**Background**

Teaching and research laboratories sort DNA and RNA by size in agarose gels. They need a bench-top horizontal gel tank: a buffer bath with a casting tray, combs, a lid and leads to their own DC supply. Users are often students, so the lid must cut the current when it is opened.

**Goals**

- Gels 200 mm wide, 100 mm long and 5 mm thick. The bath must also accept a separately sold tray for 200 mm long gels.
- At least 60 samples per gel, using two fine and two coarse combs. Fine wells match 9 mm multichannel pipettes and hold 30 µl; coarse wells hold 40 µl.
- Gel left under the wells adjustable from 1 to 2 mm.
- At most 1.7 litres of buffer to cover the gel by 3 mm.
- At least 4 V/cm between electrodes at 150 V.
- The lid connects one way round only, opens with 8 to 30 N, and disconnects both poles within 15 mm of lift. A test finger must not reach live metal in the removed lid.
- A broken electrode is replaceable with a screwdriver.

**Constraints**

- 2,000 a year; factory cost at most 150 euros, leads and combs included.
- Footprint at most 450 x 260 mm, counting any plugs that stick out but not loose cable; at most 4 kg filled for a run.
- Highest fill at least 12 mm below the rim, for carrying.
- Duty: 150 V DC, 30 W, one hour. Buffer may warm by at most 25 K. Electrode gas must escape.
- The supply takes 4 mm shrouded safety plugs; lead insulation rated 300 V or more.
- Loads: 50 N from a hand on the lid; 25 N sideways on a snagged lead.
- Gel is poured at 60 °C and viewed under UV in its tray. Washing is in water below 60 °C with mild detergent.
- We are a laboratory-ware maker with machining, sheet-metal and plastics shops and an assembly room. Regular suppliers cover castings, mouldings, rubber, springs, glass, plating, electronics, cable and fasteners.

---

### Heat against buffer volume

Thirty watts for an hour is 108 kJ. In 1.5 litres of buffer that is 108 / (1.5 × 4.19) = 17 K, ignoring losses. The volume therefore has a floor as well as the brief's ceiling.

A flat bath with the tray on its floor needs only about 0.65 litre, but warms by 40 K. A flat bath with the tray on legs, well above electrodes that lie deep, needs about 2.6 litres. Both miss.

I choose a raised platform between two troughs. The troughs hold 0.87 litre below the platform, and each millimetre above it adds about 68 ml. Tray floor, gel and cover make 12 mm. The tray and gel displace 0.20 litre, so the fill is 0.87 + 0.82 − 0.20 = 1.5 litres.

The platform is a hollow bridge 4 mm thick. A solid one would add 1.3 kg of acrylic and push the filled tank past 4 kg.

### One bath without a seam

The tank is one clear acrylic injection moulding, 340 x 220 mm at the basin's rim, with 4 mm walls and 1° of draft. Bonding it from sheet saves the mould but puts long glue joints under buffer on every unit. At 2,000 a year the mould is the better spend.

No hole passes through the basin. End ledges outside it carry the electrodes. Their pockets have drains, so rinse water doesn't stay there.

### Electrodes that come out

Wires fixed in the bath would scrap the tank when one breaks. Each platinum wire, 0.3 mm thick, therefore lies on a cassette: a flange on the rim with an apron hanging into the trough. Two nylon M4 screws from below hold it.

The wires are straight, parallel and 322.5 mm apart, so 150 V gives 4.65 V/cm. A groove 1 mm deep guards each wire, and its sloping flank lets bubbles run up. The wire is laced through the apron three times. PTFE sleeving covers the rising length, so that part doesn't disturb the field.

The cassettes are polycarbonate of a V0 grade, because they carry the terminals. One mould serves both colours; inserts move the pin's post and the hole that ties off the wire.

### The lid is the switch

Leads plugged into the tank's ends would stay live with the lid off. Their 75 mm plugs, 19 mm inserted, would also add 56 mm at each end: 395 + 112 = 507 mm, over the limit. So the leads rise from the lid, whose sockets drop over pins on the cassettes.

Two identical cassettes, one turned round, would put the pins at opposite corners. The lid would then close both ways and could swap the poles. I put both pins near the rear wall, 93 mm from the centre line. A reversed lid strikes them and stops 23 mm high at the rear.

Each gold-plated brass pin carries a beryllium copper spring with six leaves. A leaf is pressed in by 0.2 mm and pushes with about 3.8 N. At a friction of 0.3, twelve leaves hold with nearly 14 N. The lid weighs 5.7 N, so it opens at about 19 N. Friction from 0.1 to 0.45 gives 10 to 26 N.

Thumbs press on two bosses that stand 2 mm out of the lid while fingers raise the skirts. The leaves let go after about 6 mm.

### Sockets that find their pins

The pins stand 356 mm apart. A difference of 30 K between lid and tank moves them by 356 × 30 × 0.00007 = 0.75 mm, and play in the cassettes' seats adds 0.2 mm. Rigid sockets would bind. Each socket therefore hangs in a soft TPU boot and can swing 0.5 mm each way inside a hard polycarbonate fitting.

The socket's mouth lies 12.5 mm inside the fitting, behind an insulating throat. A fingertip of 4 mm radius lodges nearly 6 mm short of it.

### A lid from sheet

A lid 395 x 230 mm would need a large mould. Cutting and bending 4 mm acrylic avoids that, which serves the cost aim. The bends leave the corners open.

At 0.2 A the cathode makes about 0.2 / (2 × 96,485) × 24 × 3,600 = 0.09 litre of hydrogen an hour. The lid stands on four studs, 9 mm above the rim, and the gas leaves through that gap and the corners. A clear acrylic window is bonded over the opening.

### Casting and combing

The tray is moulded from acrylic that passes UV, because ordinary polycarbonate blocks it. Its walls stand 8 mm above the tank's rim, and lips on them give fingers a hold.

Two EPDM dams close its open ends for casting. Tape is cheaper but is used up and can lift at 60 °C. A dam's groove squeezes the 4 mm wall by 0.2 mm a side.

The fine blade has 22 teeth at 9 mm, the coarse one 15 at 13 mm. Two of each make 74 wells; any three combs make at most 59. The gaps between teeth are 2.5 mm. With 2 mm of gel left below, the wells hold 6.5 × 2 × 3 = 39 µl and 10.5 × 1.5 × 3 = 47 µl.

Each blade slides 1 mm up or down on its back under two nylon thumb screws. A fixed blade would need a separate comb for each depth. All four combs share one moulded polycarbonate back.

### Bought parts

These are the platinum wire, sleeving, washers, nylon screws, stick-on feet, 600 V flex and shrouded 4 mm plugs.

### Order of assembly

1. Leak-test the tank and stick on its feet.
2. Shrink the sleeve on the straight wire and lace the wire into its cassette. Screw the pin down over washers and wire, then crimp on its spring.
3. Lower the cassettes into their seats and screw them from below.
4. Screw the blades to their backs. Set the tray on the platform and the combs in its slots.
5. Solder each lead to its socket, set it in its fitting and mould the boot on.
6. Bond the window and screw the fittings into the lid, off the tank.
7. Fit the lid and solder the plugs to the leads; test continuity, one-way fit and disconnection.

### Check against the brief

- **Gel size:** met; 199.8 mm wide at the tray's floor, 200 mm at the top of a 5 mm gel, 100 mm long.
- **Longer tray:** met; a 210 mm tray has 320 mm between the aprons and overhangs the platform by 13 mm at each end.
- **Samples and wells:** met; 74 wells, 39 and 47 µl at the shallowest setting asked for.
- **Gel under the wells:** met; 0.5 to 2.5 mm.
- **Buffer:** met; 1.5 litres.
- **Warming:** 17 K on average, before losses; the shallow buffer over the gel takes most of the voltage and warms first, so it is to be tested.
- **Field:** met; 4.65 V/cm.
- **One-way lid:** met as drawn; a reversed lid strikes the pins and stops 23 mm high at the rear, clear of both contacts. This has to be worked out again for the moved pins.
- **Opening force:** 10 to 26 N estimated for a level lift; to be tested. Missed at the front edge, where 750 / 219 = 3.4 N raises the lid. With pins near the centre line and contacts of the same force, that takes 2,050 / 219 = 9.4 N at a friction of 0.3, but only 1,070 / 219 = 4.9 N at 0.1. Stiffer leaves alone can't mend that: 8 N at the edge needs 8 × 219 / 104 − 5.7 = 11 N of grip, which grows to 50 N at a friction of 0.45. The lid needs a catch near the centre line that depends less on friction, and softer leaves: with the present ones, a catch that adds the missing 11 − 4.6 = 6.4 N would take a level lift to 26 + 6.4 = 32 N at a friction of 0.45.
- **Disconnection:** missed. A level lift does cut the current: contact ends at about 6 mm, and the pins leave the sockets at 13.4 mm. Raised 15 mm by its front edge, the lid turns on its rear studs and lifts the sockets only 15 × 11 / 219 = 0.8 mm, so both poles stay live. Before release, both pins must move to just in front of the centre line, still clearly off it, and the thumb bosses must make room for them. The sockets then rise by at least 15 × 104 / 219 = 7 mm, but by a little less if the rear edge is raised instead, so pins and contact springs must be short enough to leave them within the smaller rise. Pins merely cut down by 6.4 mm would have the leaves' crests, 9 mm below their tips, outside the sockets. A shorter, softer spring has to be worked out, and so has the wire's way from the moved pin to the apron's end. The lid must then be shown to cut the current when raised by its front or rear edge. The model doesn't have these changes yet: its pins still stand near the rear wall. Raised 15 mm by one end, the lid turns on the studs at the other, which stand as far out as the pin there. The current stops, as the near socket rises by 15 × 356 / 375 = 14 mm, but the far pole stays connected. Moving the pins towards the centre line doesn't cure that; it needs a remedy of its own before release, such as guides that let the lid rise only level.
- **Finger safety:** nearly 6 mm by the sizes; to be tested with the standard finger.
- **Electrode change:** met by swapping the whole cassette, which two slotted screws hold; a new wire on the old cassette also needs a spanner for the pin.
- **Footprint:** met; 395 x 230 mm.
- **Filled mass:** about 1.8 kg of tank, 1.5 kg of buffer and 0.1 kg of gel make 3.4 kg; to be weighed.
- **Highest fill:** met; the mark's upper edge is 13.5 mm below the rim.
- **Gas:** path provided; to be tested.
- **Plugs and leads:** met; shrouded 4 mm plugs and 600 V flex.
- **50 N on the lid:** the window sags by about 1.6 mm between its edges, and the lid bends a little under it. There is 2.5 mm of room between window and combs, and 1 mm between the lid's own top and the combs' ends, but only 1.5 mm over a blade set to its highest, which the window would touch. The blades' top edges must be cut 1 mm lower; then to be tested.
- **25 N on a lead:** missed for a tug towards the rear. The fitting's thread sees 25 × 53 / 9.5 = 140 N, about 2.3 MPa if a third of its four turns, 60 mm² of acrylic, carries it. A tug towards the rear also tips the lid up at the front: 25 × 57 = 1,425 N mm about the rear studs, against 5.7 × 104 + 14 × 11 = 750 N mm from its weight and contacts. With pins near the centre line, contacts of the same force hold it down at a friction of 0.3, by (5.7 + 14) × 104 = 2,050 N mm, but not at 0.1, by (5.7 + 4.6) × 104 = 1,070 N mm. Contacts and catch together must therefore hold with at least 1,425 / 104 − 5.7 = 8 N whatever the friction; to be tested, also that the current is cut if it tips.
- **Pouring, UV and washing:** materials chosen for them; dam seal at 60 °C to be tested.
- **Cost:** not costed; parts, moulds and assembly have to be priced against the 150 euros. The bent lid, shared cassette mould, common comb back and bought hardware serve it.

I accept some weak spots. With the lid off, about 36 N sideways on a pin's nose begins to bend its neck. The noses reach the lid's funnels before the skirts pass the flanges, so the user must aim within about 4 mm. Nothing fixes the tray along the platform. Alcohol and acetone craze the acrylic. The dams may need 30 to 35 N to push on.

design.py (build123d, millimetres) builds the pieces and their assembly, and ends with product, the parts list, where each made piece names the folder of its shop programs. Its other words: bodies: what moves as one, the first standing still; joins: how the copies of a body hold; joints: a tree, each at 0 in the pose drawn; after: joints that move first; holds_by: the pair that keeps a setting, or hand, or load; loose: taken away before the rest moves; flexible: thin and springy; stops: copies that meet at the end of a range; order: each copy with the way it comes from, and how far; show: about six seconds of the product at work; beside: lies by the product; bends: pressed aside as the other moves; yearly: how many are made in a year; spec: the ratings, loads, sizes and flows of such a product; harnesses: wires and cables with their ends, holds and runs, cut to length; fills: oil, gas, sand, potting or vacuum in a vessel, not drawn. Part 1 of 2:

FILE: design.py
"""Horizontal agarose gel tank for gels 200 mm wide, with a tray for a 100 mm gel and four combs."""
from math import cos, radians, sin, tan

from build123d import *


DRAFT, FINE_DRAFT, ROOT_R = 1, 0.5, 1

# Tank; heights are from the bench
TANK_L, TANK_W, WALL, TANK_R = 340, 220, 4, 5
BOTTOM_Z, PLATFORM_Z, RIM_Z = 2, 35, 65
BRIDGE_L, EDGE_R = 177, 2
LEDGE_L, LEDGE_H, LEDGE_LIP = 384, 14, 3
LEDGE_HOLE, PEG_H, PEG_PLAY = 4.5, 2, 0.1  # the cassettes' posts stand in seats, which set the pins' distance
FILL_X, FILL_Z, FILL_L = -115, 51, 22
FOOT_X, FOOT_Y, FOOT_D, RING_D, RING_H = 148, 89, 10, 15, 1

# Electrode cassettes
FLANGE_IN, FLANGE_OUT, FLANGE_W, FLANGE_T = 160, 191, 217, 4
APRON_W, APRON_T, APRON_H, NOTCH_W = 208, 3.5, 49, 2
BOSS_X, BOSS_W, BOSS_SIDE_R, BOSS_END_R, BOSS_H, BOSS_WALL = 178, 18, 34, 5.5, 11, 3
REST_Y, REST_D, REST_H = 104, 5, 5  # the lid lies on four studs, clear of the terminals and the tray
POST_Y, POST_D, POST_H, POST_THREAD = 65, 8.5, LEDGE_H - WALL + PEG_H, 10  # screw posts
PIN_X, PIN_Y = 178, 93
PIN_POST_H, PIN_HOLE, PIN_THREAD = 9.5, 10.5, 9.3  # a blind post takes the pin's stud, so that nothing under the flange is live
M4, M4_PITCH, M4_CORE, M4_CLEAR, PILOT_D, SCREW_L = 4, 0.7, 3.3, 4.3, 3, 10  # screws from under the ledges
WASHER_D, WASHER_T, WAVE_T = 9, 0.8, 0.5  # on the flange the wire lies between two washers; a wave washer keeps them pressed
WIRE_D, WIRE_LOOP_R, WIRE_DROP, WIRE_HOLE, SLEEVE_D = 0.3, 2.5, 45.5, 1.2, 1
GROOVE_DEPTH, GROOVE_FLOOR = 1, 0.6  # guards the wire; bubbles run up its 45 degree flank
STITCH_Y, STITCH_L, TIE_L = (48, 0, -48), 4, 6  # the wire is laced through the apron and tied off at its end
WIRE_Y = PIN_Y + WIRE_LOOP_R
RISER_X = FLANGE_IN + APRON_T + 0.8
FLANGE_Z = RIM_Z + FLANGE_T
PIN_Z = FLANGE_Z + 2 * WASHER_T + WIRE_D + WAVE_T
SEAT_Z = FLANGE_Z + REST_H

# 4 mm plug and socket; only the spring's crest touches the bore, so the lid can tilt 4 degrees
CONTACT_D, CONTACT_L = 4, 19
PIN_L, SHANK_D, TIP_D, TIP_L, NOSE_L = 24, 3.2, 2, 1, 1.5  # longer than a stock plug, to reach through the fitting's throat
NECK_D, NECK_L, NECK_RUN_OUT = 2.6, 13.5, 1
LEAF_T, LEAF_R, BAND_SIDES, BAND_H, LEAF_ROOT = 0.3, 0.6, 6, 1.5, 0.5
LEAF_RISE, LEAF_UP, LEAF_DOWN, CREST_R = 0.6, 5.5, 5.5, 2
LEAF_W = (NECK_D - 2 * LEAF_R) * tan(radians(180 / BAND_SIDES))
COLLAR_AF, COLLAR_H, STUD_L, STUD_FREE = 7, 2, 10.5, 1.5
SOCKET_D, SOCKET_L, SOCKET_BORE_L, SOCKET_MOUTH = 5.6, 23, 20, 4.6
HEAD_D, HEAD_H = 7, 1.5  # shuts the fitting's bore against the boot's melt
BARREL_D, BARREL_L, BARREL_BORE, BARREL_DEPTH = 3.4, 7, 1.5, 6

# Lid, bent from sheet, and its window
LID_L, LID_W, LID_H, LID_T, SKIRT_R = 395, 230, 30, 4, 4
BEND_R = LID_T  # the least radius of a hot bend
TOP_L, TOP_W = LID_L - 2 * (LID_T + BEND_R), LID_W - 2 * (LID_T + BEND_R)
WINDOW_WAIST, WINDOW_W, WINDOW_ARC_R, WINDOW_R, WINDOW_T = 286, 213, 280, 12, 4
LAP, LAP_T, WINDOW_PLAY, BOSS_PLAY = 5, 1.5, 0.3, 0.6
LID_Z = SEAT_Z + LID_T

# Leads; the fittings' heights are from the lid's top
THREAD_D, THREAD_PITCH, STUB_L = 14, 1, 6.5  # M14 x 1, right through the tapped lid; the guard's face takes side loads
SOCKET_UP, SOCKET_FLOAT = 6, 0.5  # the socket hangs in the soft boot and swings so far each way to meet its pin
MOUTH = [(10.5, -STUB_L), (9.5, -4), (5.6, -0.5), (4.8, SOCKET_UP)]  # diameter at height: a funnel, then a throat that stops a finger 6 mm from the socket
BODY_H, KEY_Z, KEY_D = 39, 35, 2  # the hard body ends here, and the boot keys into its cross holes
LEAD_D = 2.9
GUARD_D, GUARD_H = 19, 2.5
GRIP = [(12, GUARD_H), (9.5, 20), (11, 30), (7.5, 53), (5, 73)]  # diameter at height
FITTING_H = GRIP[-1][1]
RIB_FROM, RIB_PITCH, RIB_COUNT, RIB_GAP, RIB_DEPTH = 55, 3, 6, 1.2, 0.4
PLUG = [(8.5, 19), (8.5, 36), (14, 36), (14, 40), (11, 41), (11, 57), (9, 58), (6, 75)]  # diameter at length
PLUG_L, PLUG_Z, PLUG_TIP, PLUG_SEAT, SLEEVE_BORE = PLUG[-1][1], 7, 3, 44, 6.5
PLUG_RINGS, PLUG_GRIP_D, SHROUD_WALL = (48, 52), PLUG[4][0], 0.8
LEAD_L, LEAD_IN_BOOT, LEAD_IN_PLUG = 720, 33, 27
RED_COIL = dict(x=229, y=84, r=34, start=110, turns=3, plug_y=-1)
BLACK_COIL = dict(x=-243, y=120, r=29, start=0, turns=3, plug_y=30)
RED_DROP = [(181, 89, 162), (190, 84, 156), (197, 81, 130), (208, 75, 95), (218, 79, 60), (226, 80, 35), (230, 70, 18)]
BLACK_DROP = [(-178, 100, 158), (-178, 117, 157), (-179, 137, 141), (-180, 150, 118), (-182, 158, 90), (-188, 164, 55), (-200, 162, 22), (-214, 145, 5)]

# Tray and dams
GEL_W, GEL_L, TRAY_H, TRAY_T, TRAY_X = 200, 100, 38, 4, -17
TRAY_W = GEL_W + 2 * TRAY_T + 1  # at the top of its drafted walls
SLOT_PITCH, SLOT_COUNT, SLOT_PLAY, SLOT_H = 20, 5, 0.3, 11
LIP_W, LIP_T = 216, 3  # the walls stand 8 above the tank's rim, and their lips reach out over it for the fingers
DAM_L, DAM_H, DAM_T, DAM_GROOVE, DAM_SQUEEZE, DAM_WALL, DAM_LEAD_IN = 220, 44, 11, 5, 0.2, 5, 0.8
TRAY_L = GEL_L + 2 * DAM_GROOVE
DAM_AT = [(-178, 28), (-191, 43)]

# Combs
BACK_L, BACK_H, BACK_T, BACK_WALL, TAB_L, TAB_H = 208, 15, 5, 2.5, 5, 11
BLADE_W, BLADE_H, TOOTH_H, TOOTH_GAP, BLADE_TRAVEL = 199, 32.5, 14, 2.5, 1
RED_BLADE = dict(thickness=1.5, teeth=15, pitch=13)
BLUE_BLADE = dict(thickness=2, teeth=22, pitch=9)  # 20 wells at the multichannel pitch and 2 for markers
THUMB_Y, THUMB_DROP, THUMB_D, THUMB_H = 53, 9, 9, 5.5
THUMB_L, THUMB_THREAD = 10, 9  # bosses behind the back give the screws two diameters of thread
COMB_Z = PLATFORM_Z + TRAY_H - SLOT_H + TAB_H
COMB_X = [TRAY_X + SLOT_PITCH * (i - 2) for i in range(4)]
BLADES = [RED_BLADE, BLUE_BLADE, BLUE_BLADE, RED_BLADE]

BASE = (Align.CENTER, Align.CENTER, Align.MIN)
HANG = (Align.CENTER, Align.CENTER, Align.MAX)
FROM_TOP = (Align.CENTER, Align.MAX)


def both(x, y):
    return [(i * x, j * y) for i in (-1, 1) for j in (-1, 1)]


def sunk(outline, z, depth, angle=DRAFT):
    """A body that hangs from an outline at height z and narrows by the draft."""
    with BuildPart() as body:
        extrude(outline.sketch, depth, taper=angle)
        mirror(about=Plane.XY, mode=Mode.REPLACE)
    return Pos(0, 0, z) * body.part


def lean(height, angle=DRAFT):
    return height * tan(radians(angle))


def turned(points):
    """A solid of revolution about Z from (diameter, height) points."""
    with BuildPart() as body:
        with BuildSketch(Plane.XZ):
            Polygon(*[(d / 2, z) for d, z in points], align=None)
        revolve(axis=Axis.Z)
    return body.part


def basin(inset):
    """Two troughs and the bridge between them: the tank's outside, or with a wall's inset its room."""
    with BuildPart() as body:
        with BuildSketch(mode=Mode.PRIVATE) as rim:
            RectangleRounded(TANK_L - 2 * inset, TANK_W - 2 * inset, TANK_R - inset / 4)
        add(sunk(rim, RIM_Z, RIM_Z - BOTTOM_Z - inset))
        with BuildSketch():
            Rectangle(BRIDGE_L + 2 * inset, 2 * TANK_W)
        extrude(amount=PLATFORM_Z - WALL + inset, taper=DRAFT, mode=Mode.SUBTRACT)
        across = body.edges().filter_by(Axis.Y).filter_by_position(Axis.X, -BRIDGE_L / 2 - 10, BRIDGE_L / 2 + 10)
        fillet(across, EDGE_R)
        faces = body.faces().filter_by(lambda f: abs(f.normal_at().Y) > 0.99)
        fillet([e for f in faces for e in f.edges() if e.bounding_box().max.Z < PLATFORM_Z + 1], EDGE_R - 0.5)
    return body.part


def make_tank():
    with BuildPart() as tank:
        add(basin(0))
        with BuildSketch(mode=Mode.PRIVATE) as ledges:
            RectangleRounded(LEDGE_L, TANK_W, TANK_R)
        add(sunk(ledges, RIM_Z, LEDGE_H))
        add(basin(WALL), mode=Mode.SUBTRACT)
        # the ledges are cored out, and take the cassettes' posts
        pocket = (LEDGE_L - TANK_L) / 2 - LEDGE_LIP
        with BuildSketch(mode=Mode.PRIVATE) as pockets:
            with GridLocations(TANK_L + pocket, 0, 2, 1):
                RectangleRounded(pocket, TANK_W - 2 * WALL, EDGE_R)
        cored = sunk(pockets, RIM_Z, LEDGE_H - WALL)
        add([s.fillet(ROOT_R, s.edges().group_by(Axis.Z)[0]) for s in cored.solids()], mode=Mode.SUBTRACT)
        # seats, close along the tank and a little long across it
        with BuildSketch(mode=Mode.PRIVATE) as seats:
            with Locations(*both(BOSS_X, POST_Y)):
                SlotCenterToCenter(4 * PEG_PLAY, POST_D + 2 * PEG_PLAY, rotation=90)
        add(sunk(seats, RIM_Z, POST_H), mode=Mode.SUBTRACT)
        # screw holes through the seats
        with BuildSketch(mode=Mode.PRIVATE) as holes:
            with Locations(*both(BOSS_X, POST_Y)):
                Circle(LEDGE_HOLE / 2)
        add(sunk(holes, RIM_Z - POST_H, WALL), mode=Mode.SUBTRACT)
        # a drain through the middle of each pocket's floor
        with BuildSketch(mode=Mode.PRIVATE) as drains:
            with GridLocations(2 * BOSS_X, 0, 2, 1):
                Circle(LEDGE_HOLE / 2)
        add(sunk(drains, RIM_Z - LEDGE_H + WALL, WALL), mode=Mode.SUBTRACT)
        # rings round the feet
        with BuildSketch(Plane.XY.offset(BOTTOM_Z)):
            with Locations(*both(FOOT_X, FOOT_Y)):
                Circle(RING_D / 2)
                Circle(FOOT_D / 2 + 0.5, mode=Mode.SUBTRACT)
        extrude(amount=-RING_H)
        # highest fill line
        with Locations((FILL_X, lean(RIM_Z - FILL_Z) - TANK_W / 2, FILL_Z)):
            Box(FILL_L, 0.4, 1, mode=Mode.SUBTRACT)
    return tank.part


def oval(grow=0):
    """The thumb boss's outline of four arcs."""
    with BuildSketch() as outline:
        for side, mode in ((1, Mode.ADD), (-1, Mode.INTERSECT)):
            with Locations((side * (BOSS_SIDE_R - BOSS_W / 2), 0)):
                Circle(BOSS_SIDE_R + grow, mode=mode)
        fillet(outline.vertices().filter_by_position(Axis.X, -1, 1), BOSS_END_R + grow)
    return outline.sketch


def apron_faces():
    """The x of the apron's front and back, at the wire's height."""
    thinner = lean(WIRE_DROP, FINE_DRAFT)
    return FLANGE_IN + thinner, FLANGE_IN + APRON_T - thinner


def lacing_holes(side):
    places = [y + i * STITCH_L / 2 for y in STITCH_Y for i in (-1, 1)] + [side * (TIE_L - WIRE_Y)]
    with BuildPart() as holes:
        with BuildSketch(Plane.YZ.offset(FLANGE_IN)):
            with Locations(*[(y, -WIRE_DROP) for y in places]):
                Circle(WIRE_HOLE / 2)
        extrude(amount=APRON_T)
    return holes.part


def cassette_moulding(side):
    """Flange, hanging apron, thumb boss and posts; z = 0 lies on the tank's rim. The pin's post stands at one end, so that both pins are by the rear wall."""
    with BuildPart() as cassette:
        with BuildSketch():
            with Locations(((FLANGE_IN + FLANGE_OUT) / 2, 0)):
                RectangleRounded(FLANGE_OUT - FLANGE_IN, FLANGE_W, 2)
        extrude(amount=FLANGE_T, taper=DRAFT)
        with BuildSketch(mode=Mode.PRIVATE) as apron:
            with Locations((FLANGE_IN + APRON_T / 2, 0)):
                Rectangle(APRON_T, APRON_W)
        add(sunk(apron, 0, APRON_H, FINE_DRAFT))
        with BuildSketch(Plane.XY.offset(FLANGE_T)):
            with Locations((BOSS_X, 0)):
                add(oval())
        extrude(amount=BOSS_H, taper=DRAFT)
        fillet(cassette.edges().group_by(Axis.Z)[-1], 1)
        with BuildSketch(Plane.XY.offset(FLANGE_T)):
            with Locations((BOSS_X, REST_Y), (BOSS_X, -REST_Y)):
                Circle(REST_D / 2)
        extrude(amount=REST_H, taper=DRAFT)
        # the boss is cored from below
        with BuildSketch():
            with Locations((BOSS_X, 0)):
                add(oval(-BOSS_WALL))
        extrude(amount=FLANGE_T + BOSS_H - BOSS_WALL, taper=DRAFT, mode=Mode.SUBTRACT)
        for x, y, height in ((BOSS_X, POST_Y, POST_H), (BOSS_X, -POST_Y, POST_H), (PIN_X, side * PIN_Y, PIN_POST_H)):
            with Locations((x, y)):
                Cone(POST_D / 2 - lean(height), POST_D / 2, height, align=HANG)
        underside = cassette.faces().filter_by(Plane.XY).filter_by_position(Axis.Z, -0.1, 0.1).sort_by(SortBy.AREA)[-1]
        fillet(underside.edges().filter_by(GeomType.CIRCLE).filter_by(lambda e: abs(e.radius - POST_D / 2) < 0.1), ROOT_R)
        fillet(underside.edges().filter_by(Axis.Y).filter_by_position(Axis.X, FLANGE_IN + APRON_T - 0.1, FLANGE_IN + APRON_T + 0.1), ROOT_R)
        with BuildSketch(Plane.XY.offset(-POST_H)):
            with Locations((BOSS_X, POST_Y), (BOSS_X, -POST_Y)):
                Circle(PILOT_D / 2)
        extrude(amount=POST_H, taper=FINE_DRAFT, mode=Mode.SUBTRACT)
        with Locations((PIN_X, side * PIN_Y, FLANGE_T)):
            Cone(PILOT_D / 2 - lean(PIN_HOLE, FINE_DRAFT), PILOT_D / 2, PIN_HOLE, align=HANG, mode=Mode.SUBTRACT)
        # the wire's groove, from a notch at one corner to a notch at the other
        floor = apron_faces()[0] + GROOVE_DEPTH
        with BuildSketch(Plane.XZ):
            with Locations((floor, -WIRE_DROP)):
                Trapezoid(GROOVE_FLOOR + 4 * GROOVE_DEPTH, 2 * GROOVE_DEPTH, 45, rotation=-90, align=FROM_TOP)
        extrude(amount=WIRE_Y, both=True, mode=Mode.SUBTRACT)
        with BuildSketch(Plane.XY.offset(-APRON_H)):
            with Locations((floor, WIRE_Y), (floor, -WIRE_Y)):
                Rectangle(2 * APRON_T, NOTCH_W)
        extrude(amount=APRON_H - WIRE_DROP + WIRE_HOLE / 2, taper=DRAFT, mode=Mode.SUBTRACT)
        add(lacing_holes(side), mode=Mode.SUBTRACT)
    return cassette.part


def tapped(thread, depth):
    """A blind M4 hole that runs up from z = 0."""
    return turned([(0, 0), (M4, 0), (M4, thread), (M4_CORE, thread), (M4_CORE, depth), (0, depth + 1)])


def cassette(side):
    with BuildPart() as body:
        add(cassette_moulding(side))
        with Locations((BOSS_X, POST_Y, -POST_H), (BOSS_X, -POST_Y, -POST_H)):
            add(tapped(POST_THREAD, POST_H), mode=Mode.SUBTRACT)
        with Locations(Location((PIN_X, side * PIN_Y, FLANGE_T), (180, 0, 0))):
            add(tapped(PIN_THREAD, PIN_HOLE), mode=Mode.SUBTRACT)
        # the sleeve goes down inside the tank's wall
        with Locations((RISER_X, side * WIRE_Y, FLANGE_T)):
            Hole(WIRE_HOLE / 2, FLANGE_T + 2 * ROOT_R)
    return body.part


def make_red_cassette():
    return cassette(1)


def make_black_cassette():
    return cassette(-1)


def wire_corners(side):
    """From the stud, down through the flange and behind the apron, through the notch and along the groove with its stitches; then round the far notch and back to itself."""
    front, back = apron_faces()
    bed, behind = front + GROOVE_DEPTH - WIRE_D / 2, back + WIRE_D / 2
    top, z = FLANGE_T + WASHER_T + WIRE_D / 2, -WIRE_DROP
    corners = [(PIN_X, WIRE_Y, top), (RISER_X, WIRE_Y, top), (RISER_X, WIRE_Y, z), (bed, WIRE_Y, z)]
    for y in STITCH_Y:
        corners += [(bed, y + STITCH_L / 2, z), (behind, y + STITCH_L / 2, z), (behind, y - STITCH_L / 2, z), (bed, y - STITCH_L / 2, z)]
    # the tail is twisted round the standing wire
    corners += [(bed, -WIRE_Y, z), (behind, -WIRE_Y, z), (behind, TIE_L - WIRE_Y, z), (bed + WIRE_D, TIE_L - WIRE_Y, z)]
    return [(x, side * y, z) for x, y, z in corners]


def make_electrode(side):
    corners = wire_corners(side)
    x, y, z = corners[0]
    with BuildPart() as wire:
        with BuildLine() as path:
            ThreePointArc((x - WIRE_LOOP_R, side * PIN_Y, z), (x + WIRE_LOOP_R, side * PIN_Y, z), corners[0])
            Polyline(*corners)  # sharp bends
        with BuildSketch(path.wire() ^ 0):
            Circle(WIRE_D / 2)
        sweep(path=path.wire(), transition=Transition.RIGHT)
    return wire.part


def make_sleeve():
    """Shrunk onto the straight wire, so that no buffer creeps up inside it."""
    (x, _, top), _, (_, _, foot) = wire_corners(1)[:3]
    with BuildPart() as sleeve:
        with BuildLine() as path:
            Polyline((x - 5, 0, top), (RISER_X, 0, top), (RISER_X, 0, foot + 1))
        with BuildSketch(path.wire() ^ 0):
            Circle(SLEEVE_D / 2)
            Circle(WIRE_D / 2, mode=Mode.SUBTRACT)
        sweep(path=path.wire(), transition=Transition.RIGHT)
    return sleeve.part


def make_pin():
    """4 mm plug: a slim nose, a neck for the spring, a shank that thickens to the hexagon collar, and an M4 stud."""
    neck = PIN_L - NOSE_L
    with BuildPart() as pin:
        with BuildSketch():
            RegularPolygon(COLLAR_AF / 2, 6, major_radius=False)
        extrude(amount=COLLAR_H)
        with Locations((0, 0, COLLAR_H)):
            add(turned([(0, 0), (CONTACT_D, 0), (SHANK_D, neck - NECK_L - NECK_RUN_OUT), (NECK_D, neck - NECK_L),
                        (NECK_D, neck), (SHANK_D, neck), (SHANK_D, PIN_L - TIP_L), (TIP_D, PIN_L), (0, PIN_L)]))
        add(turned([(0, 0), (M4, 0), (M4, 0.5 - STUD_L), (M4 - 1, -STUD_L), (0, -STUD_L)]))
    return pin.part


def make_contact_spring():
    """A band closed round the pin's neck, with a bowed leaf on each side whose foot slides on the neck; drawn free, so the leaves stand into the socket's bore."""
    r, root = NECK_D / 2, -LEAF_ROOT
    inside = [(r, 0), (r, root), (r + LEAF_RISE, root - LEAF_UP), (r, root - LEAF_UP - LEAF_DOWN)]
    with BuildPart() as leaf:
        with BuildSketch(Plane.XZ) as bow:
            Polygon(*inside, *[(x + LEAF_T, z) for x, z in inside[::-1]], align=None)
            fillet(bow.vertices().filter_by_position(Axis.Y, root - LEAF_UP - 0.1, root - LEAF_UP + 0.1), CREST_R)
        extrude(amount=LEAF_W / 2, both=True)
    with BuildPart() as spring:
        with BuildSketch() as band:
            RegularPolygon(r - LEAF_R, BAND_SIDES, major_radius=False, rotation=180 / BAND_SIDES)
            bore = offset(amount=LEAF_R)
            offset(amount=LEAF_T)
            add(bore, mode=Mode.SUBTRACT)
            with PolarLocations(r, 1, start_angle=180 - 180 / BAND_SIDES):
                Rectangle(2 * LEAF_R, LEAF_R, mode=Mode.SUBTRACT)  # seam
        extrude(amount=BAND_H)
        with PolarLocations(0, BAND_SIDES):
            add(leaf.part)
    return spring.part


def make_socket():
    """4 mm socket with a head and a solder barrel."""
    end = SOCKET_L + BARREL_L
    with BuildPart() as socket:
        Cylinder(SOCKET_D / 2, SOCKET_L, align=BASE)
        with Locations((0, 0, SOCKET_L)):
            Cylinder(HEAD_D / 2, HEAD_H, align=HANG)
            Cylinder(BARREL_D / 2, BARREL_L, align=BASE)
        add(turned([(0, 0), (SOCKET_MOUTH, 0), (CONTACT_D, 0.3), (CONTACT_D, SOCKET_BORE_L), (0, SOCKET_BORE_L + 1.2)]), mode=Mode.SUBTRACT)
        add(turned([(0, end), (BARREL_BORE, end), (BARREL_BORE, end - BARREL_DEPTH), (0, end - BARREL_DEPTH - 0.45)]), mode=Mode.SUBTRACT)
    return socket.part


def grip_d(z):
    (d0, z0), (d1, z1) = GRIP[-2:]
    return d0 + (d1 - d0) * (z - z0) / (z1 - z0)


def fitting_outside():
    """Body and boot as one; z = 0 bears on the lid."""
    with BuildPart() as body:
        with BuildSketch(Plane.XZ) as section:
            Polygon((0, 0), (GUARD_D / 2, 0), (GUARD_D / 2, GUARD_H), *[(d / 2, z) for d, z in GRIP], (0, FITTING_H), align=None)
            for z, radius in ((GRIP[1][1], 60), (GRIP[2][1], 40)):
                fillet(section.vertices().filter_by_position(Axis.Y, z, z), radius)
            fillet(section.vertices().filter_by_position(Axis.Y, GUARD_H, GUARD_H).sort_by(Axis.X)[0], 2)
            fillet(section.vertices().group_by(Axis.X)[-1].sort_by(Axis.Y)[-1], 1.2)
            # strain relief
            for z in (RIB_FROM + i * RIB_PITCH for i in range(RIB_COUNT)):
                with Locations((grip_d(z) / 2, z)):
                    Rectangle(2 * RIB_DEPTH, RIB_GAP, mode=Mode.SUBTRACT)
        revolve(axis=Axis.Z)
        Cylinder(THREAD_D / 2, STUB_L, align=HANG)
    return body.part


def fitting_mouth():
    return turned([(0, -STUB_L), *MOUTH, (0, SOCKET_UP)])


def fitting_bore():
    d = SOCKET_D + 2 * SOCKET_FLOAT
    return turned([(0, SOCKET_UP), (d, SOCKET_UP), (d + 2 * lean(BODY_H - SOCKET_UP, FINE_DRAFT), BODY_H), (0, BODY_H)])


def make_fitting():
    """The hard body: thread, guard, throat, and a bore in which the socket has room."""
    with BuildPart() as fitting:
        add(fitting_outside())
        split(bisect_by=Plane.XY.offset(BODY_H), keep=Keep.BOTTOM)
        add([fitting_mouth(), fitting_bore()], mode=Mode.SUBTRACT)
        with Locations(Location((0, 0, KEY_Z), (90, 0, 0))):
            Cylinder(KEY_D / 2, GUARD_D, mode=Mode.SUBTRACT)
    return fitting.part


def make_boot():
    """The soft tail, moulded into the body's top and over the socket's barrel and the lead."""
    head = SOCKET_UP + SOCKET_L
    with BuildPart() as boot:
        add(fitting_outside())
        split(bisect_by=Plane.XY.offset(head), keep=Keep.TOP)
        add(make_fitting(), mode=Mode.SUBTRACT)
        with Locations((0, 0, head)):
            Cylinder(BARREL_D / 2, BARREL_L, align=BASE, mode=Mode.SUBTRACT)
            Cylinder(LEAD_D / 2, FITTING_H, align=BASE, mode=Mode.SUBTRACT)
    return boot.part


def make_plug():
    """Insulation of a 4 mm supply plug: barrel, finger guard and a ringed grip that holds the lead."""
    with BuildPart() as plug:
        add(turned([(LEAD_D, PLUG_SEAT), (CONTACT_D, PLUG_SEAT), (CONTACT_D, PLUG_SEAT - 4), (SLEEVE_BORE, PLUG_SEAT - 4), (SLEEVE_BORE, CONTACT_L), *PLUG, (LEAD_D, PLUG_L)]))
        with BuildSketch(Plane.XZ):
            with Locations(*[(PLUG_GRIP_D / 2, z) for z in PLUG_RINGS]):
                Rectangle(2 * RIB_DEPTH, RIB_GAP)
        revolve(axis=Axis.Z, mode=Mode.SUBTRACT)
    return plug.part


def make_plug_shroud():
    """The clear sleeve over the contact, which the supply's socket pushes back into the barrel."""
    bore, end = SLEEVE_BORE - 2 * SHROUD_WALL, CONTACT_L + 2
    return turned([(bore, 0), (SLEEVE_BORE, 0), (SLEEVE_BORE, end), (bore, end)])


def make_plug_contact():
    return turned([(0, PLUG_TIP), (CONTACT_D, PLUG_TIP), (CONTACT_D, PLUG_SEAT), (0, PLUG_SEAT)])


def make_plug_tip():
    return turned([(0, 0), (TIP_D, 0), (CONTACT_D, TIP_L), (CONTACT_D, PLUG_TIP), (0, PLUG_TIP)])


def window_outline(grow=0):
    with BuildSketch() as outline:
        Rectangle(TANK_L, WINDOW_W + 2 * grow)
        with PolarLocations(WINDOW_WAIST / 2 + WINDOW_ARC_R, 2):
            Circle(WINDOW_ARC_R - grow, mode=Mode.SUBTRACT)
        fillet(outline.vertices(), WINDOW_R + grow)
    return outline.sketch


def make_window():
    """Its rim laps over the lid's top at z = 0; the rest drops into the opening."""
    with BuildPart() as window:
        extrude(window_outline(), LAP_T)
        extrude(window_outline(-LAP - WINDOW_PLAY), WINDOW_T - LAP_T, dir=(0, 0, -1))
    return window.part


def lid_top():
    """The flat top with its opening and the holes for the thumb bosses."""
    with BuildSketch() as top:
        Rectangle(TOP_L, TOP_W)
        add(window_outline(-LAP), mode=Mode.SUBTRACT)
        with GridLocations(2 * BOSS_X, 0, 2, 1):
            add(oval(BOSS_PLAY), mode=Mode.SUBTRACT)
    return top.sketch


def skirt(length):
    """A bend and its leg, leaving the top along +X from x = 0."""
    with BuildPart() as leg:
        with BuildSketch(Plane.XZ):
            with Locations((0, -BEND_R)):
                Circle(BEND_R + LID_T)
                Circle(BEND_R, mode=Mode.SUBTRACT)
                Rectangle(LID_H, LID_H, align=Align.MIN, mode=Mode.INTERSECT)
            with Locations((BEND_R, -BEND_R)):
                Rectangle(LID_T, LID_H - LID_T - BEND_R, align=(Align.MIN, Align.MAX))
        extrude(amount=length / 2, both=True)
        fillet(leg.edges().filter_by(Axis.X).group_by(Axis.Z)[0], SKIRT_R)
    return leg.part


def make_lid():
    """z = 0 is the underside of the top."""
    with BuildPart() as lid:
        extrude(lid_top(), LID_T)
        with PolarLocations(TOP_L / 2, 2):
            add(skirt(TOP_W))
        with PolarLocations(TOP_W / 2, 2, start_angle=90):
            add(skirt(TOP_L))
        with Locations((PIN_X, PIN_Y, LID_T), (-PIN_X, PIN_Y, LID_T)):
            Hole(THREAD_D / 2)
    return lid.part


def tray_outside():
    with BuildPart() as block:
        with BuildSketch(mode=Mode.PRIVATE) as top:
            Rectangle(TRAY_L, TRAY_W)
        add(sunk(top, TRAY_H, TRAY_H))
        fillet(block.edges().filter_by(Axis.X).group_by(Axis.Z)[0], 1.5)
        with BuildSketch(mode=Mode.PRIVATE) as lips:
            Rectangle((SLOT_COUNT - 1) * SLOT_PITCH, LIP_W)
        add(sunk(lips, TRAY_H, LIP_T))
    return block.part


def make_tray():
    with BuildPart() as tray:
        add(tray_outside())
        with BuildSketch(mode=Mode.PRIVATE) as bed:
            Rectangle(2 * TRAY_L, TRAY_W - 2 * TRAY_T)
        add(sunk(bed, TRAY_H, TRAY_H - TRAY_T), mode=Mode.SUBTRACT)
        fillet(tray.edges().filter_by(Axis.X).filter_by_position(Axis.Z, TRAY_T - 0.1, TRAY_T + 0.1), 0.8)
        with BuildSketch(mode=Mode.PRIVATE) as slots:
            with GridLocations(SLOT_PITCH, 0, SLOT_COUNT, 1):
                Rectangle(BACK_T + SLOT_PLAY + 2 * lean(SLOT_H), TANK_W)
        add(sunk(slots, TRAY_H, SLOT_H), mode=Mode.SUBTRACT)
        mouths = tray.edges().filter_by(Axis.Y).group_by(Axis.Z)[-1].filter_by_position(Axis.X, 1 - TRAY_L / 2, TRAY_L / 2 - 1)
        chamfer(mouths, 0.8)
    return tray.part


def tray_section(inset):
    """The outside of the tray's end, inset all round, with its top on y = 0."""
    x, height = TRAY_W / 2 - inset, TRAY_H - inset
    with BuildSketch() as section:
        Polygon((-x, 0), (lean(height) - x, -height), (x - lean(height), -height), (x, 0), align=None)
        fillet(section.vertices().group_by(Axis.Y)[0], 1.2)
    return section.sketch


def make_dam():
    """Lies on its back; the groove takes the tray's floor and both walls. It is as wide as they at its bottom, and seals on a crest behind its lead-in."""
    flank = [(DAM_T - DAM_GROOVE, 0), (DAM_T - DAM_LEAD_IN, DAM_SQUEEZE), (DAM_T, DAM_SQUEEZE - DAM_LEAD_IN)]  # squeeze at height
    with BuildPart() as groove:
        loft([Pos(0, DAM_H / 2, z) * tray_section(squeeze) for z, squeeze in flank], ruled=True)
        loft([Pos(0, DAM_H / 2, z) * tray_section(TRAY_T - squeeze) for z, squeeze in flank], ruled=True, mode=Mode.SUBTRACT)
    with BuildPart() as dam:
        with BuildSketch():
            RectangleRounded(DAM_L, DAM_H, 2)
        extrude(amount=DAM_T)
        add(groove.part, mode=Mode.SUBTRACT)
        # finger hollow, which also evens the wall
        with BuildSketch():
            with Locations((0, (DAM_H - TRAY_H + TRAY_T) / 2)):
                RectangleRounded(GEL_W - 2 * DAM_WALL, TRAY_H - TRAY_T - 2 * DAM_WALL, 3)
        extrude(amount=DAM_T - DAM_WALL, taper=DRAFT, mode=Mode.SUBTRACT)
    return dam.part


def back_moulding():
    """The top edge lies on y = 0, the blade's side on z = 0."""
    with BuildPart() as back:
        with BuildSketch(mode=Mode.PRIVATE) as bar:
            Rectangle(BACK_L, TAB_H, align=FROM_TOP)
            Rectangle(BACK_L - 2 * TAB_L, BACK_H, align=FROM_TOP)
        add(sunk(bar, 0, BACK_T, FINE_DRAFT))
        with BuildSketch(mode=Mode.PRIVATE) as bosses:
            with Locations((THUMB_Y, -THUMB_DROP), (-THUMB_Y, -THUMB_DROP)):
                Circle(THUMB_D / 2)
        add(sunk(bosses, -BACK_T, THUMB_THREAD - BACK_T))
        # pockets even the wall; they face away from the blade, where they can be rinsed
        with BuildSketch(Plane.XY.offset(-BACK_T)) as pockets:
            with Locations((0, -BACK_H / 2)):
                Rectangle(BACK_L - 2 * (TAB_L + BACK_WALL), BACK_H - 2 * BACK_WALL)
                with GridLocations(2 * THUMB_Y, 0, 2, 1):
                    Rectangle(THUMB_D + 1, BACK_H, mode=Mode.SUBTRACT)
            fillet(pockets.vertices(), 1.5)
        extrude(amount=BACK_T - BACK_WALL, taper=DRAFT, mode=Mode.SUBTRACT)
        with BuildSketch(Plane.XY.offset(-THUMB_THREAD)):
            with Locations((THUMB_Y, -THUMB_DROP), (-THUMB_Y, -THUMB_DROP)):
                Circle(PILOT_D / 2)
        extrude(amount=THUMB_THREAD, taper=FINE_DRAFT, mode=Mode.SUBTRACT)
    return back.part


def make_comb_back():
    with BuildPart() as back:
        add(back_moulding())
        with Locations((THUMB_Y, -THUMB_DROP), (-THUMB_Y, -THUMB_DROP)):
            Hole(M4 / 2)
    return back.part


def blade(thickness, teeth, pitch):
    """The top edge lies on y = 0, the side toward the back on z = 0."""
    with BuildPart() as body:
        with BuildSketch() as outline:
            Rectangle(BLADE_W, BLADE_H - TOOTH_H, align=FROM_TOP)
            with GridLocations(pitch, 0, teeth, 1):
                Rectangle(pitch - TOOTH_GAP, BLADE_H, align=FROM_TOP)
            fillet(outline.vertices(), 0.5)
            # slots for the height setting, under the screws' heads
            with Locations((THUMB_Y, -THUMB_DROP), (-THUMB_Y, -THUMB_DROP)):
                SlotOverall(M4 + 2 * BLADE_TRAVEL, M4_CLEAR, rotation=90, mode=Mode.SUBTRACT)
        extrude(amount=thickness)
    return body.part


def make_red_blade():
    return blade(**RED_BLADE)


def make_blue_blade():
    return blade(**BLUE_BLADE)


def make_thumb_screw():
    with BuildPart() as screw:
        Cylinder(THUMB_D / 2, THUMB_H, align=BASE)
        fillet(screw.edges().sort_by(Axis.Z)[-1], 1.5)
        with PolarLocations(THUMB_D / 2, 18):
            Box(0.4, 0.4, THUMB_H, rotation=(0, 0, 45), align=BASE, mode=Mode.SUBTRACT)
        Cylinder(M4 / 2, THUMB_L, align=HANG)
    return screw.part


def make_cassette_screw():
    with BuildPart() as screw:
        Cylinder(3.5, 2.6, align=BASE)
        with Locations((0, 0, 2.6)):
            Box(1.2, 7, 1.1, align=HANG, mode=Mode.SUBTRACT)
        Cylinder(M4 / 2, SCREW_L, align=HANG)
    return screw.part


def make_washer(thickness=WASHER_T):
    return turned([(M4_CLEAR, 0), (WASHER_D, 0), (WASHER_D, thickness), (M4_CLEAR, thickness)])


def make_wave_washer():
    return make_washer(WAVE_T)


def make_foot():
    return turned([(0, 0), (FOOT_D, 0), (FOOT_D - 1.3, -BOTTOM_Z), (0, -BOTTOM_Z)])


def plug_x(coil):
    return coil["x"] + coil["r"]

if __name__ == "__main__":
    foot, pin, socket, fitting, boot, sleeve = make_foot(), make_pin(), make_socket(), make_fitting(), make_boot(), make_sleeve()
    washer, wave_washer, screw, thumb_screw = make_washer(), make_wave_washer(), make_cassette_screw(), make_thumb_screw()
    back, red_blade, blue_blade, dam = make_comb_back(), make_red_blade(), make_blue_blade(), make_dam()
    plug, plug_contact, plug_tip, plug_shroud, spring = make_plug(), make_plug_contact(), make_plug_tip(), make_plug_shroud(), make_contact_spring()
    red_end, black_end = Location((0, 0, RIM_Z)), Location((0, 0, RIM_Z), (0, 0, 180))
    poles = [Pos(PIN_X, PIN_Y), Pos(-PIN_X, PIN_Y)]
    combs = [Plane((x + BACK_T / 2, 0, COMB_Z), x_dir=(0, 1, 0), z_dir=(1, 0, 0)).location for x in COMB_X]
    red_plug, black_plug = (Location((plug_x(c), c["plug_y"], PLUG_Z), (-90, 0, 0)) for c in (RED_COIL, BLACK_COIL))
    assembly = Compound(children=[
        Location() * make_tank(),  # Tank-1
        *[Pos(x, y, BOTTOM_Z) * foot for x, y in both(FOOT_X, FOOT_Y)],  # Foot
        red_end * make_red_cassette(),  # Red cassette-1
        black_end * make_black_cassette(),  # Black cassette-1
        *[Location((x, y, RIM_Z - LEDGE_H), (180, 0, 0)) * screw for x, y in both(BOSS_X, POST_Y)],  # Cassette screw
        *[pole * Pos(0, 0, PIN_Z) * pin for pole in poles],  # Contact pin
        *[pole * Pos(0, 0, PIN_Z + COLLAR_H + PIN_L - NOSE_L - BAND_H) * spring for pole in poles],  # Contact spring
        *[pole * Pos(0, 0, z) * washer for pole in poles for z in (FLANGE_Z, FLANGE_Z + WASHER_T + WIRE_D)],  # Washer
        *[pole * Pos(0, 0, PIN_Z - WAVE_T) * wave_washer for pole in poles],  # Wave washer
        red_end * make_electrode(1),  # Red electrode wire-1
        black_end * make_electrode(-1),  # Black electrode wire-1
        red_end * Pos(0, WIRE_Y) * sleeve,  # Wire sleeve-1
        black_end * Pos(0, -WIRE_Y) * sleeve,  # Wire sleeve-2
        Pos(TRAY_X, 0, PLATFORM_Z) * make_tray(),  # Tray-1
        *[comb * back for comb in combs],  # Comb back
        *[combs[i] * red_blade for i in (0, 3)],  # Red blade
        *[combs[i] * blue_blade for i in (1, 2)],  # Blue blade
        *[comb * Pos(y, -THUMB_DROP, b["thickness"]) * thumb_screw for comb, b in zip(combs, BLADES) for y in (-THUMB_Y, THUMB_Y)],  # Thumb screw
        Pos(0, 0, SEAT_Z) * make_lid(),  # Lid-1
        Pos(0, 0, LID_Z) * make_window(),  # Window-1
        poles[0] * Pos(0, 0, LID_Z) * fitting,  # Red fitting-1
        poles[1] * Pos(0, 0, LID_Z) * fitting,  # Black fitting-1
        poles[0] * Pos(0, 0, LID_Z) * boot,  # Red boot-1
        poles[1] * Pos(0, 0, LID_Z) * boot,  # Black boot-1
        *[pole * Pos(0, 0, LID_Z + SOCKET_UP) * socket for pole in poles],  # Socket
        red_plug * plug,  # Red plug-1
        red_plug * plug_contact,  # Red plug contact-1
        red_plug * plug_tip,  # Red plug tip-1
        red_plug * plug_shroud,  # Red plug shroud-1
        black_plug * plug,  # Black plug-1
        black_plug * plug_contact,  # Black plug contact-1
        black_plug * plug_tip,  # Black plug tip-1
        black_plug * plug_shroud,  # Black plug shroud-1
        *[Plane((x, y, DAM_H / 2), x_dir=(0, -1, 0), z_dir=(-1, 0, 0)).location * dam for x, y in DAM_AT],  # Dam
    ])

UP, DOWN, ALONG = [0, 0, 1], [0, 0, -1], [1, 0, 0]
BLADE_COPIES = ["Red blade-1", "Blue blade-1", "Blue blade-2", "Red blade-2"]
COLOURS = {1: "Red", 2: "Black"}
RED, BLACK = "#e01818 plastic", "#1c2422 plastic"


def m4(male, start, end):
    return {"male": male, "d": M4, "pitch": M4_PITCH, "from": start, "to": end}


def m14(male, start, end):
    return {"male": male, "d": THREAD_D, "pitch": THREAD_PITCH, "from": start, "to": end}


def pin_thread(side):
    return m4(False, [PIN_X, side * PIN_Y, FLANGE_T], [PIN_X, side * PIN_Y, FLANGE_T - PIN_THREAD])


STUB_THREAD = m14(True, [0, 0, 0], [0, 0, -STUB_L])


def lead(n, x, drop, coil):
    """From the socket's barrel up through the boot, down to the bench, round the coil and into the plug."""
    colour, sweep_angle = COLOURS[n], coil["turns"] * 360 - coil["start"]
    turns = []
    for angle in range(0, sweep_angle - 40, 45):
        a, share = radians(coil["start"] + angle), angle / sweep_angle
        r = coil["r"] - 5 * (1 - share)
        turns.append([round(coil["x"] + r * cos(a), 1), round(coil["y"] - r * sin(a), 1), round(1.5 + 5.5 * share, 1)])
    return {"name": f"{colour} lead", "after": f"Socket-{n}",
            "ends": {"socket": {"on": f"Socket-{n}", "by": "solder", "at": [x, PIN_Y, LID_Z + SOCKET_UP + SOCKET_L + BARREL_L], "out": UP},
                     "plug": {"on": f"{colour} plug contact-1", "by": "solder", "at": [plug_x(coil), coil["plug_y"] + PLUG_SEAT, PLUG_Z], "out": [0, 1, 0], "after": f"{colour} plug contact-1"}},
            "holds": {"relief": {"by": f"{colour} boot-1", "at": [x, PIN_Y, LID_Z + FITTING_H - 3], "along": UP, "after": f"{colour} boot-1"},
                      "grip": {"by": f"{colour} plug-1", "at": [plug_x(coil), coil["plug_y"] + PLUG_L - 3, PLUG_Z], "along": [0, 1, 0], "after": f"{colour} plug-1"}},
            "runs": [{"via": ["socket", LEAD_IN_BOOT, "relief"], "dressed": True}, ["relief", LEAD_L, *map(list, drop), *turns, "grip"],
                     {"via": ["grip", LEAD_IN_PLUG, "plug"], "dressed": True}],
            "wires": [["anode" if n == 1 else "cathode", "socket.1", "plug.1", f"1 mm2 flex 600 V {colour.lower()}", 0.5]]}


def comb_joints(n):
    """A comb lifts out of the tray; its blade slides once both thumb screws are eased."""
    x, face, z = COMB_X[n - 1], COMB_X[n - 1] + BACK_T / 2, COMB_Z - THUMB_DROP
    screws = {2 * n - 1: -THUMB_Y, 2 * n: THUMB_Y}
    out = 40 + 14 * (n % 2)  # a screw comes right out only with its comb held clear of the next
    return [
        {"name": f"comb {n}", "type": "slide", "on": "tray", "moves": f"comb {n}", "at": [x, 0, COMB_Z], "axis": UP, "range": [0, out], "loose": True, "after": {"lid": 100}},
        *[{"name": f"screw {k}", "type": "screw", "on": f"comb {n}", "moves": f"screw {k}", "at": [face, y, z], "axis": ALONG, "pitch": M4_PITCH, "range": [0, 13 * 360],
           "comes_out": True, "after": {f"comb {n}": out}} for k, y in screws.items()],
        {"name": f"blade {n}", "type": "slide", "on": f"comb {n}", "moves": f"blade {n}", "at": [face, 0, z], "axis": UP, "range": [-BLADE_TRAVEL, BLADE_TRAVEL],
         "after": {f"screw {k}": 360 for k in screws}, "holds_by": [f"Thumb screw-{2 * n}", BLADE_COPIES[n - 1]]},  # both screws clamp it
    ]


def cassette_steps(n):
    return {"group": f"cassette {n}", "steps": [
        {"put": [f"{COLOURS[n]} cassette-1"]},
        {"put": [f"Washer-{2 * n - 1}"], "from": UP, "travel": 20},
        {"group": f"electrode {n}", "steps": [{"put": [f"{COLOURS[n]} electrode wire-1"]}, {"put": [f"Wire sleeve-{n}"], "in_place": "threaded"}]},  # while the wire is straight
        {"put": [f"@electrode {n}"], "in_place": "threaded"},
        {"put": [f"Washer-{2 * n}"], "from": UP, "travel": 20},
        {"put": [f"Wave washer-{n}"], "from": UP, "travel": 20},
        {"put": [f"Contact pin-{n}"], "from": UP, "travel": 20},
        {"put": [f"Contact spring-{n}"], "in_place": "opened"}]}  # its band opens at the seam, passes the nose and is crimped shut


def comb_steps(n):
    return {"group": f"comb {n}", "steps": [
        {"put": [f"Comb back-{n}"]},
        {"put": [BLADE_COPIES[n - 1]], "from": ALONG, "travel": 10},
        {"put": [f"Thumb screw-{2 * n - 1}", f"Thumb screw-{2 * n}"], "from": ALONG, "travel": 15}]}


def act(name, curve, joint=None, source="worked", **words):
    return {"act": name, **({"joint": joint, "from": curve[0][0], "to": curve[-1][0]} if joint else {}), "curve": curve, "source": source, **words}


FRONT_X = COMB_X[3] + BACK_T / 2 + RED_BLADE["thickness"]
DAM_GRIP = dict(grip="Dam-2", at=[DAM_AT[1][0] - DAM_T / 2, DAM_AT[1][1], DAM_H - 10], hold="Tray-1", by=["the groove's rubber, squeezed on the tray's floor and walls"])
SCREW_GRIP = dict(grip="Thumb screw-8", at=[FRONT_X + THUMB_H / 2, THUMB_Y, COMB_Z - THUMB_DROP], hold="Comb back-4", by=[["Thumb screw-8", "Red blade-2"]])
TRAY_GRIP = dict(grip="Tray-1", at=[TRAY_X + SLOT_PITCH / 2, -LIP_W / 2, PLATFORM_Z + TRAY_H - LIP_T / 2], hold="Tank-1", by=[])  # a hand at each lip
# Twelve contact leaves of 3.8 N each hold the lid with 13.5 N of friction; it weighs 5.7 N.
# The thumbs rest on the bosses; the fingers lift both end skirts near the leads, where the two forces balance.
LID_GRIP = dict(grip="Lid-1", at=[LID_L / 2, 65, LID_Z - LID_H + 4], hold="Red cassette-1", by=[[f"Contact spring-{n}", f"Socket-{n}"] for n in COLOURS])

product = {
    "name": "Horizontal agarose gel tank, 20 x 20 cm",
    "yearly": 2000,
    "pieces": {
        "Tank": {"folder": "tank", "material": "acrylic", "finish": "clear"},
        "Red cassette": {"folder": "red_cassette", "material": "PC V0", "finish": RED, "threads": [pin_thread(1)]},
        "Black cassette": {"folder": "black_cassette", "material": "PC V0", "finish": BLACK, "threads": [pin_thread(-1)]},
        "Contact pin": {"folder": "pin", "material": "brass C360", "finish": "gold", "threads": [m4(True, [0, 0, -STUD_FREE], [0, 0, -STUD_L])]},
        "Contact spring": {"folder": "contact_spring", "material": "beryllium copper", "finish": "gold", "flexible": True},  # mill-hardened C17200
        "Tray": {"folder": "tray", "material": "acrylic", "finish": "clear"},  # a grade that passes UV
        "Comb back": {"folder": "comb_back", "material": "PC", "finish": "white plastic"},
        "Red blade": {"folder": "red_blade", "material": "PC", "finish": "#d8283c plastic"},
        "Blue blade": {"folder": "blue_blade", "material": "PC", "finish": "#2458e0 plastic"},
        "Lid": {"folder": "lid", "material": "acrylic", "finish": "clear #5a20e0 plastic", "threads": [m14(False, [x, PIN_Y, LID_T], [x, PIN_Y, 0]) for x in (PIN_X, -PIN_X)]},
        "Window": {"folder": "window", "material": "acrylic", "finish": "clear"},
        "Red fitting": {"folder": "fitting", "material": "PC V0", "finish": RED, "threads": [STUB_THREAD]},
        "Black fitting": {"folder": "fitting", "material": "PC V0", "finish": BLACK, "threads": [STUB_THREAD]},
        "Red boot": {"folder": "boot", "material": "TPU", "finish": RED},
        "Black boot": {"folder": "boot", "material": "TPU", "finish": BLACK},
        "Socket": {"folder": "socket", "material": "brass C360", "finish": "gold"},
        "Dam": {"folder": "dam", "material": "rubber EPDM", "finish": "light grey rubber"},
        "Foot": {"bought": "FOOT 10x2", "finish": "clear"},
        "Washer": {"bought": "ISO7089 M4", "material": "stainless steel 316"},
        "Wave washer": {"bought": "DIN137 M4", "material": "stainless spring steel 301"},
        "Cassette screw": {"bought": "nylon slotted cheese head screw M4 x 10", "material": "PA6", "finish": "white plastic", "threads": [m4(True, [0, 0, 0], [0, 0, -SCREW_L])]},
        "Thumb screw": {"bought": "nylon knurled thumb screw M4 x 10", "material": "PA6", "finish": "white plastic", "threads": [m4(True, [0, 0, 0], [0, 0, -THUMB_L])]},
        **{f"{c} electrode wire": {"bought": "platinum wire 99.99%, 0.3 mm", "material": "platinum", "finish": "silver", "flexible": True} for c in COLOURS.values()},
        "Wire sleeve": {"bought": "PTFE heat-shrink sleeving 1 x 0.3", "material": "PTFE", "finish": "white plastic", "flexible": True},
        **{f"{c} {part}": {"bought": f"4 mm sleeved plug 600 V, {c.lower()}", "material": "PA6", "finish": f} for c, f in (("Red", RED), ("Black", BLACK)) for part in ("plug", "plug tip")},
        **{f"{c} plug contact": {"bought": f"4 mm sleeved plug 600 V, {c.lower()}", "material": "brass", "finish": "nickel"} for c in COLOURS.values()},
        **{f"{c} plug shroud": {"bought": f"4 mm sleeved plug 600 V, {c.lower()}", "material": "PC", "finish": "clear"} for c in COLOURS.values()},
    },
    "bodies": {
        "frame": ["Tank-1"],
        "lid": ["Lid-1", "Window-1", "Red fitting-1", "Black fitting-1", "Red boot-1", "Black boot-1", "Socket-1", "Socket-2"],
        "tray": ["Tray-1"],
        **{f"comb {n}": [f"Comb back-{n}"] for n in range(1, 5)},
        **{f"blade {n}": [copy] for n, copy in enumerate(BLADE_COPIES, 1)},
        **{f"screw {n}": [f"Thumb screw-{n}"] for n in range(1, 9)},
    },
    "joins": [
        *[[f"Foot-{n}", "Tank-1", "glue"] for n in range(1, 5)],
        ["Window-1", "Lid-1", "glue"],  # light-curing acrylic adhesive, as solvent cement crazes laser-cut edges
        *[[f"{c} electrode wire-1", f"{c} cassette-1", "tie"] for c in COLOURS.values()],
        *[[f"Contact spring-{n}", f"Contact pin-{n}", "crimp"] for n in COLOURS],
        *[[f"{c} boot-1", insert, "overmould"] for n, c in COLOURS.items() for insert in (f"{c} fitting-1", f"Socket-{n}")],
    ],
    "joints": [
        {"name": "lid", "type": "slide", "on": "frame", "moves": "lid", "at": [0, 0, SEAT_Z], "axis": UP, "range": [0, 100], "loose": True,
         "holds_by": ["Contact spring-1", "Socket-1"]},  # both contacts hold it
        {"name": "tray", "type": "slide", "on": "frame", "moves": "tray", "at": [TRAY_X, 0, PLATFORM_Z], "axis": UP, "range": [0, 45], "loose": True, "after": {"lid": 100}},
        *[joint for n in range(1, 5) for joint in comb_joints(n)],
    ],
    "stops": [
        {"joint": "lid", "at": 0, "between": ["Lid-1", "Red cassette-1"]},
        {"joint": "tray", "at": 0, "between": ["Tray-1", "Tank-1"]},
        *[{"joint": f"comb {n}", "at": 0, "between": [f"Comb back-{n}", "Tray-1"]} for n in range(1, 5)],
    ],
    "bends": [["Contact spring-2", "Socket-2"]],
    "beside": ["Dam-1", "Dam-2"],
    "harnesses": [lead(1, PIN_X, RED_DROP, RED_COIL), lead(2, -PIN_X, BLACK_DROP, BLACK_COIL)],
    "order": [
        {"put": ["Tank-1"]},
        {"put": [f"Foot-{n}" for n in range(1, 5)], "from": DOWN, "travel": 10},
        cassette_steps(1), {"put": ["@cassette 1"], "from": UP, "travel": 60},
        cassette_steps(2), {"put": ["@cassette 2"], "from": UP, "travel": 60},
        {"put": [f"Cassette screw-{n}" for n in range(1, 5)], "from": DOWN, "travel": 20},
        {"put": ["Tray-1"], "from": UP, "travel": 45},
        *[step for n in range(1, 5) for step in (comb_steps(n), {"put": [f"@comb {n}"], "from": UP, "travel": 40})],
        {"group": "lid", "steps": [
            {"put": ["Lid-1"]},
            {"put": ["Window-1"], "from": UP, "travel": 10},
            *[step for n, c in COLOURS.items() for step in (
                {"group": f"lead {n}", "steps": [{"put": [f"{c} fitting-1"]}, {"put": [f"Socket-{n}"], "from": UP, "travel": 40}, {"put": [f"{c} boot-1"], "from": UP, "travel": 20}]},
                {"put": [f"@lead {n}"], "from": UP, "travel": 10})]]},
        {"put": ["@lid"], "from": UP, "travel": 60},
        *[{"put": [f"{c} plug-1", f"{c} plug contact-1", f"{c} plug tip-1", f"{c} plug shroud-1"], "from": UP, "travel": 20} for c in COLOURS.values()],
        {"put": ["Dam-1", "Dam-2"], "from": [0, -1, 0], "travel": 270},
    ],
    "show": [
        {"move": {"lid": 100}, "seconds": 1},
        {"move": {"tray": 45}, "seconds": 0.7},
        {"move": {"tray": 0}, "seconds": 0.6},
        {"move": {f"comb {n}": 40 for n in range(1, 5)}, "seconds": 0.7},
        {"move": {"screw 7": 360, "screw 8": 360}, "seconds": 0.5},
        {"move": {"blade 4": BLADE_TRAVEL}, "seconds": 0.3},
        {"move": {"blade 4": -BLADE_TRAVEL}, "seconds": 0.3},
        {"move": {"blade 4": 0}, "seconds": 0.2},
        {"move": {"screw 7": 0, "screw 8": 0}, "seconds": 0.5},
        {"move": {f"comb {n}": 0 for n in range(1, 5)}, "seconds": 0.7},
        {"move": {"lid": 0}, "seconds": 1},
    ],
    "fills": [{"in": "Tank-1", "of": "water", "litres": 1.5}],  # TAE or TBE buffer, 3 mm over a 5 mm gel
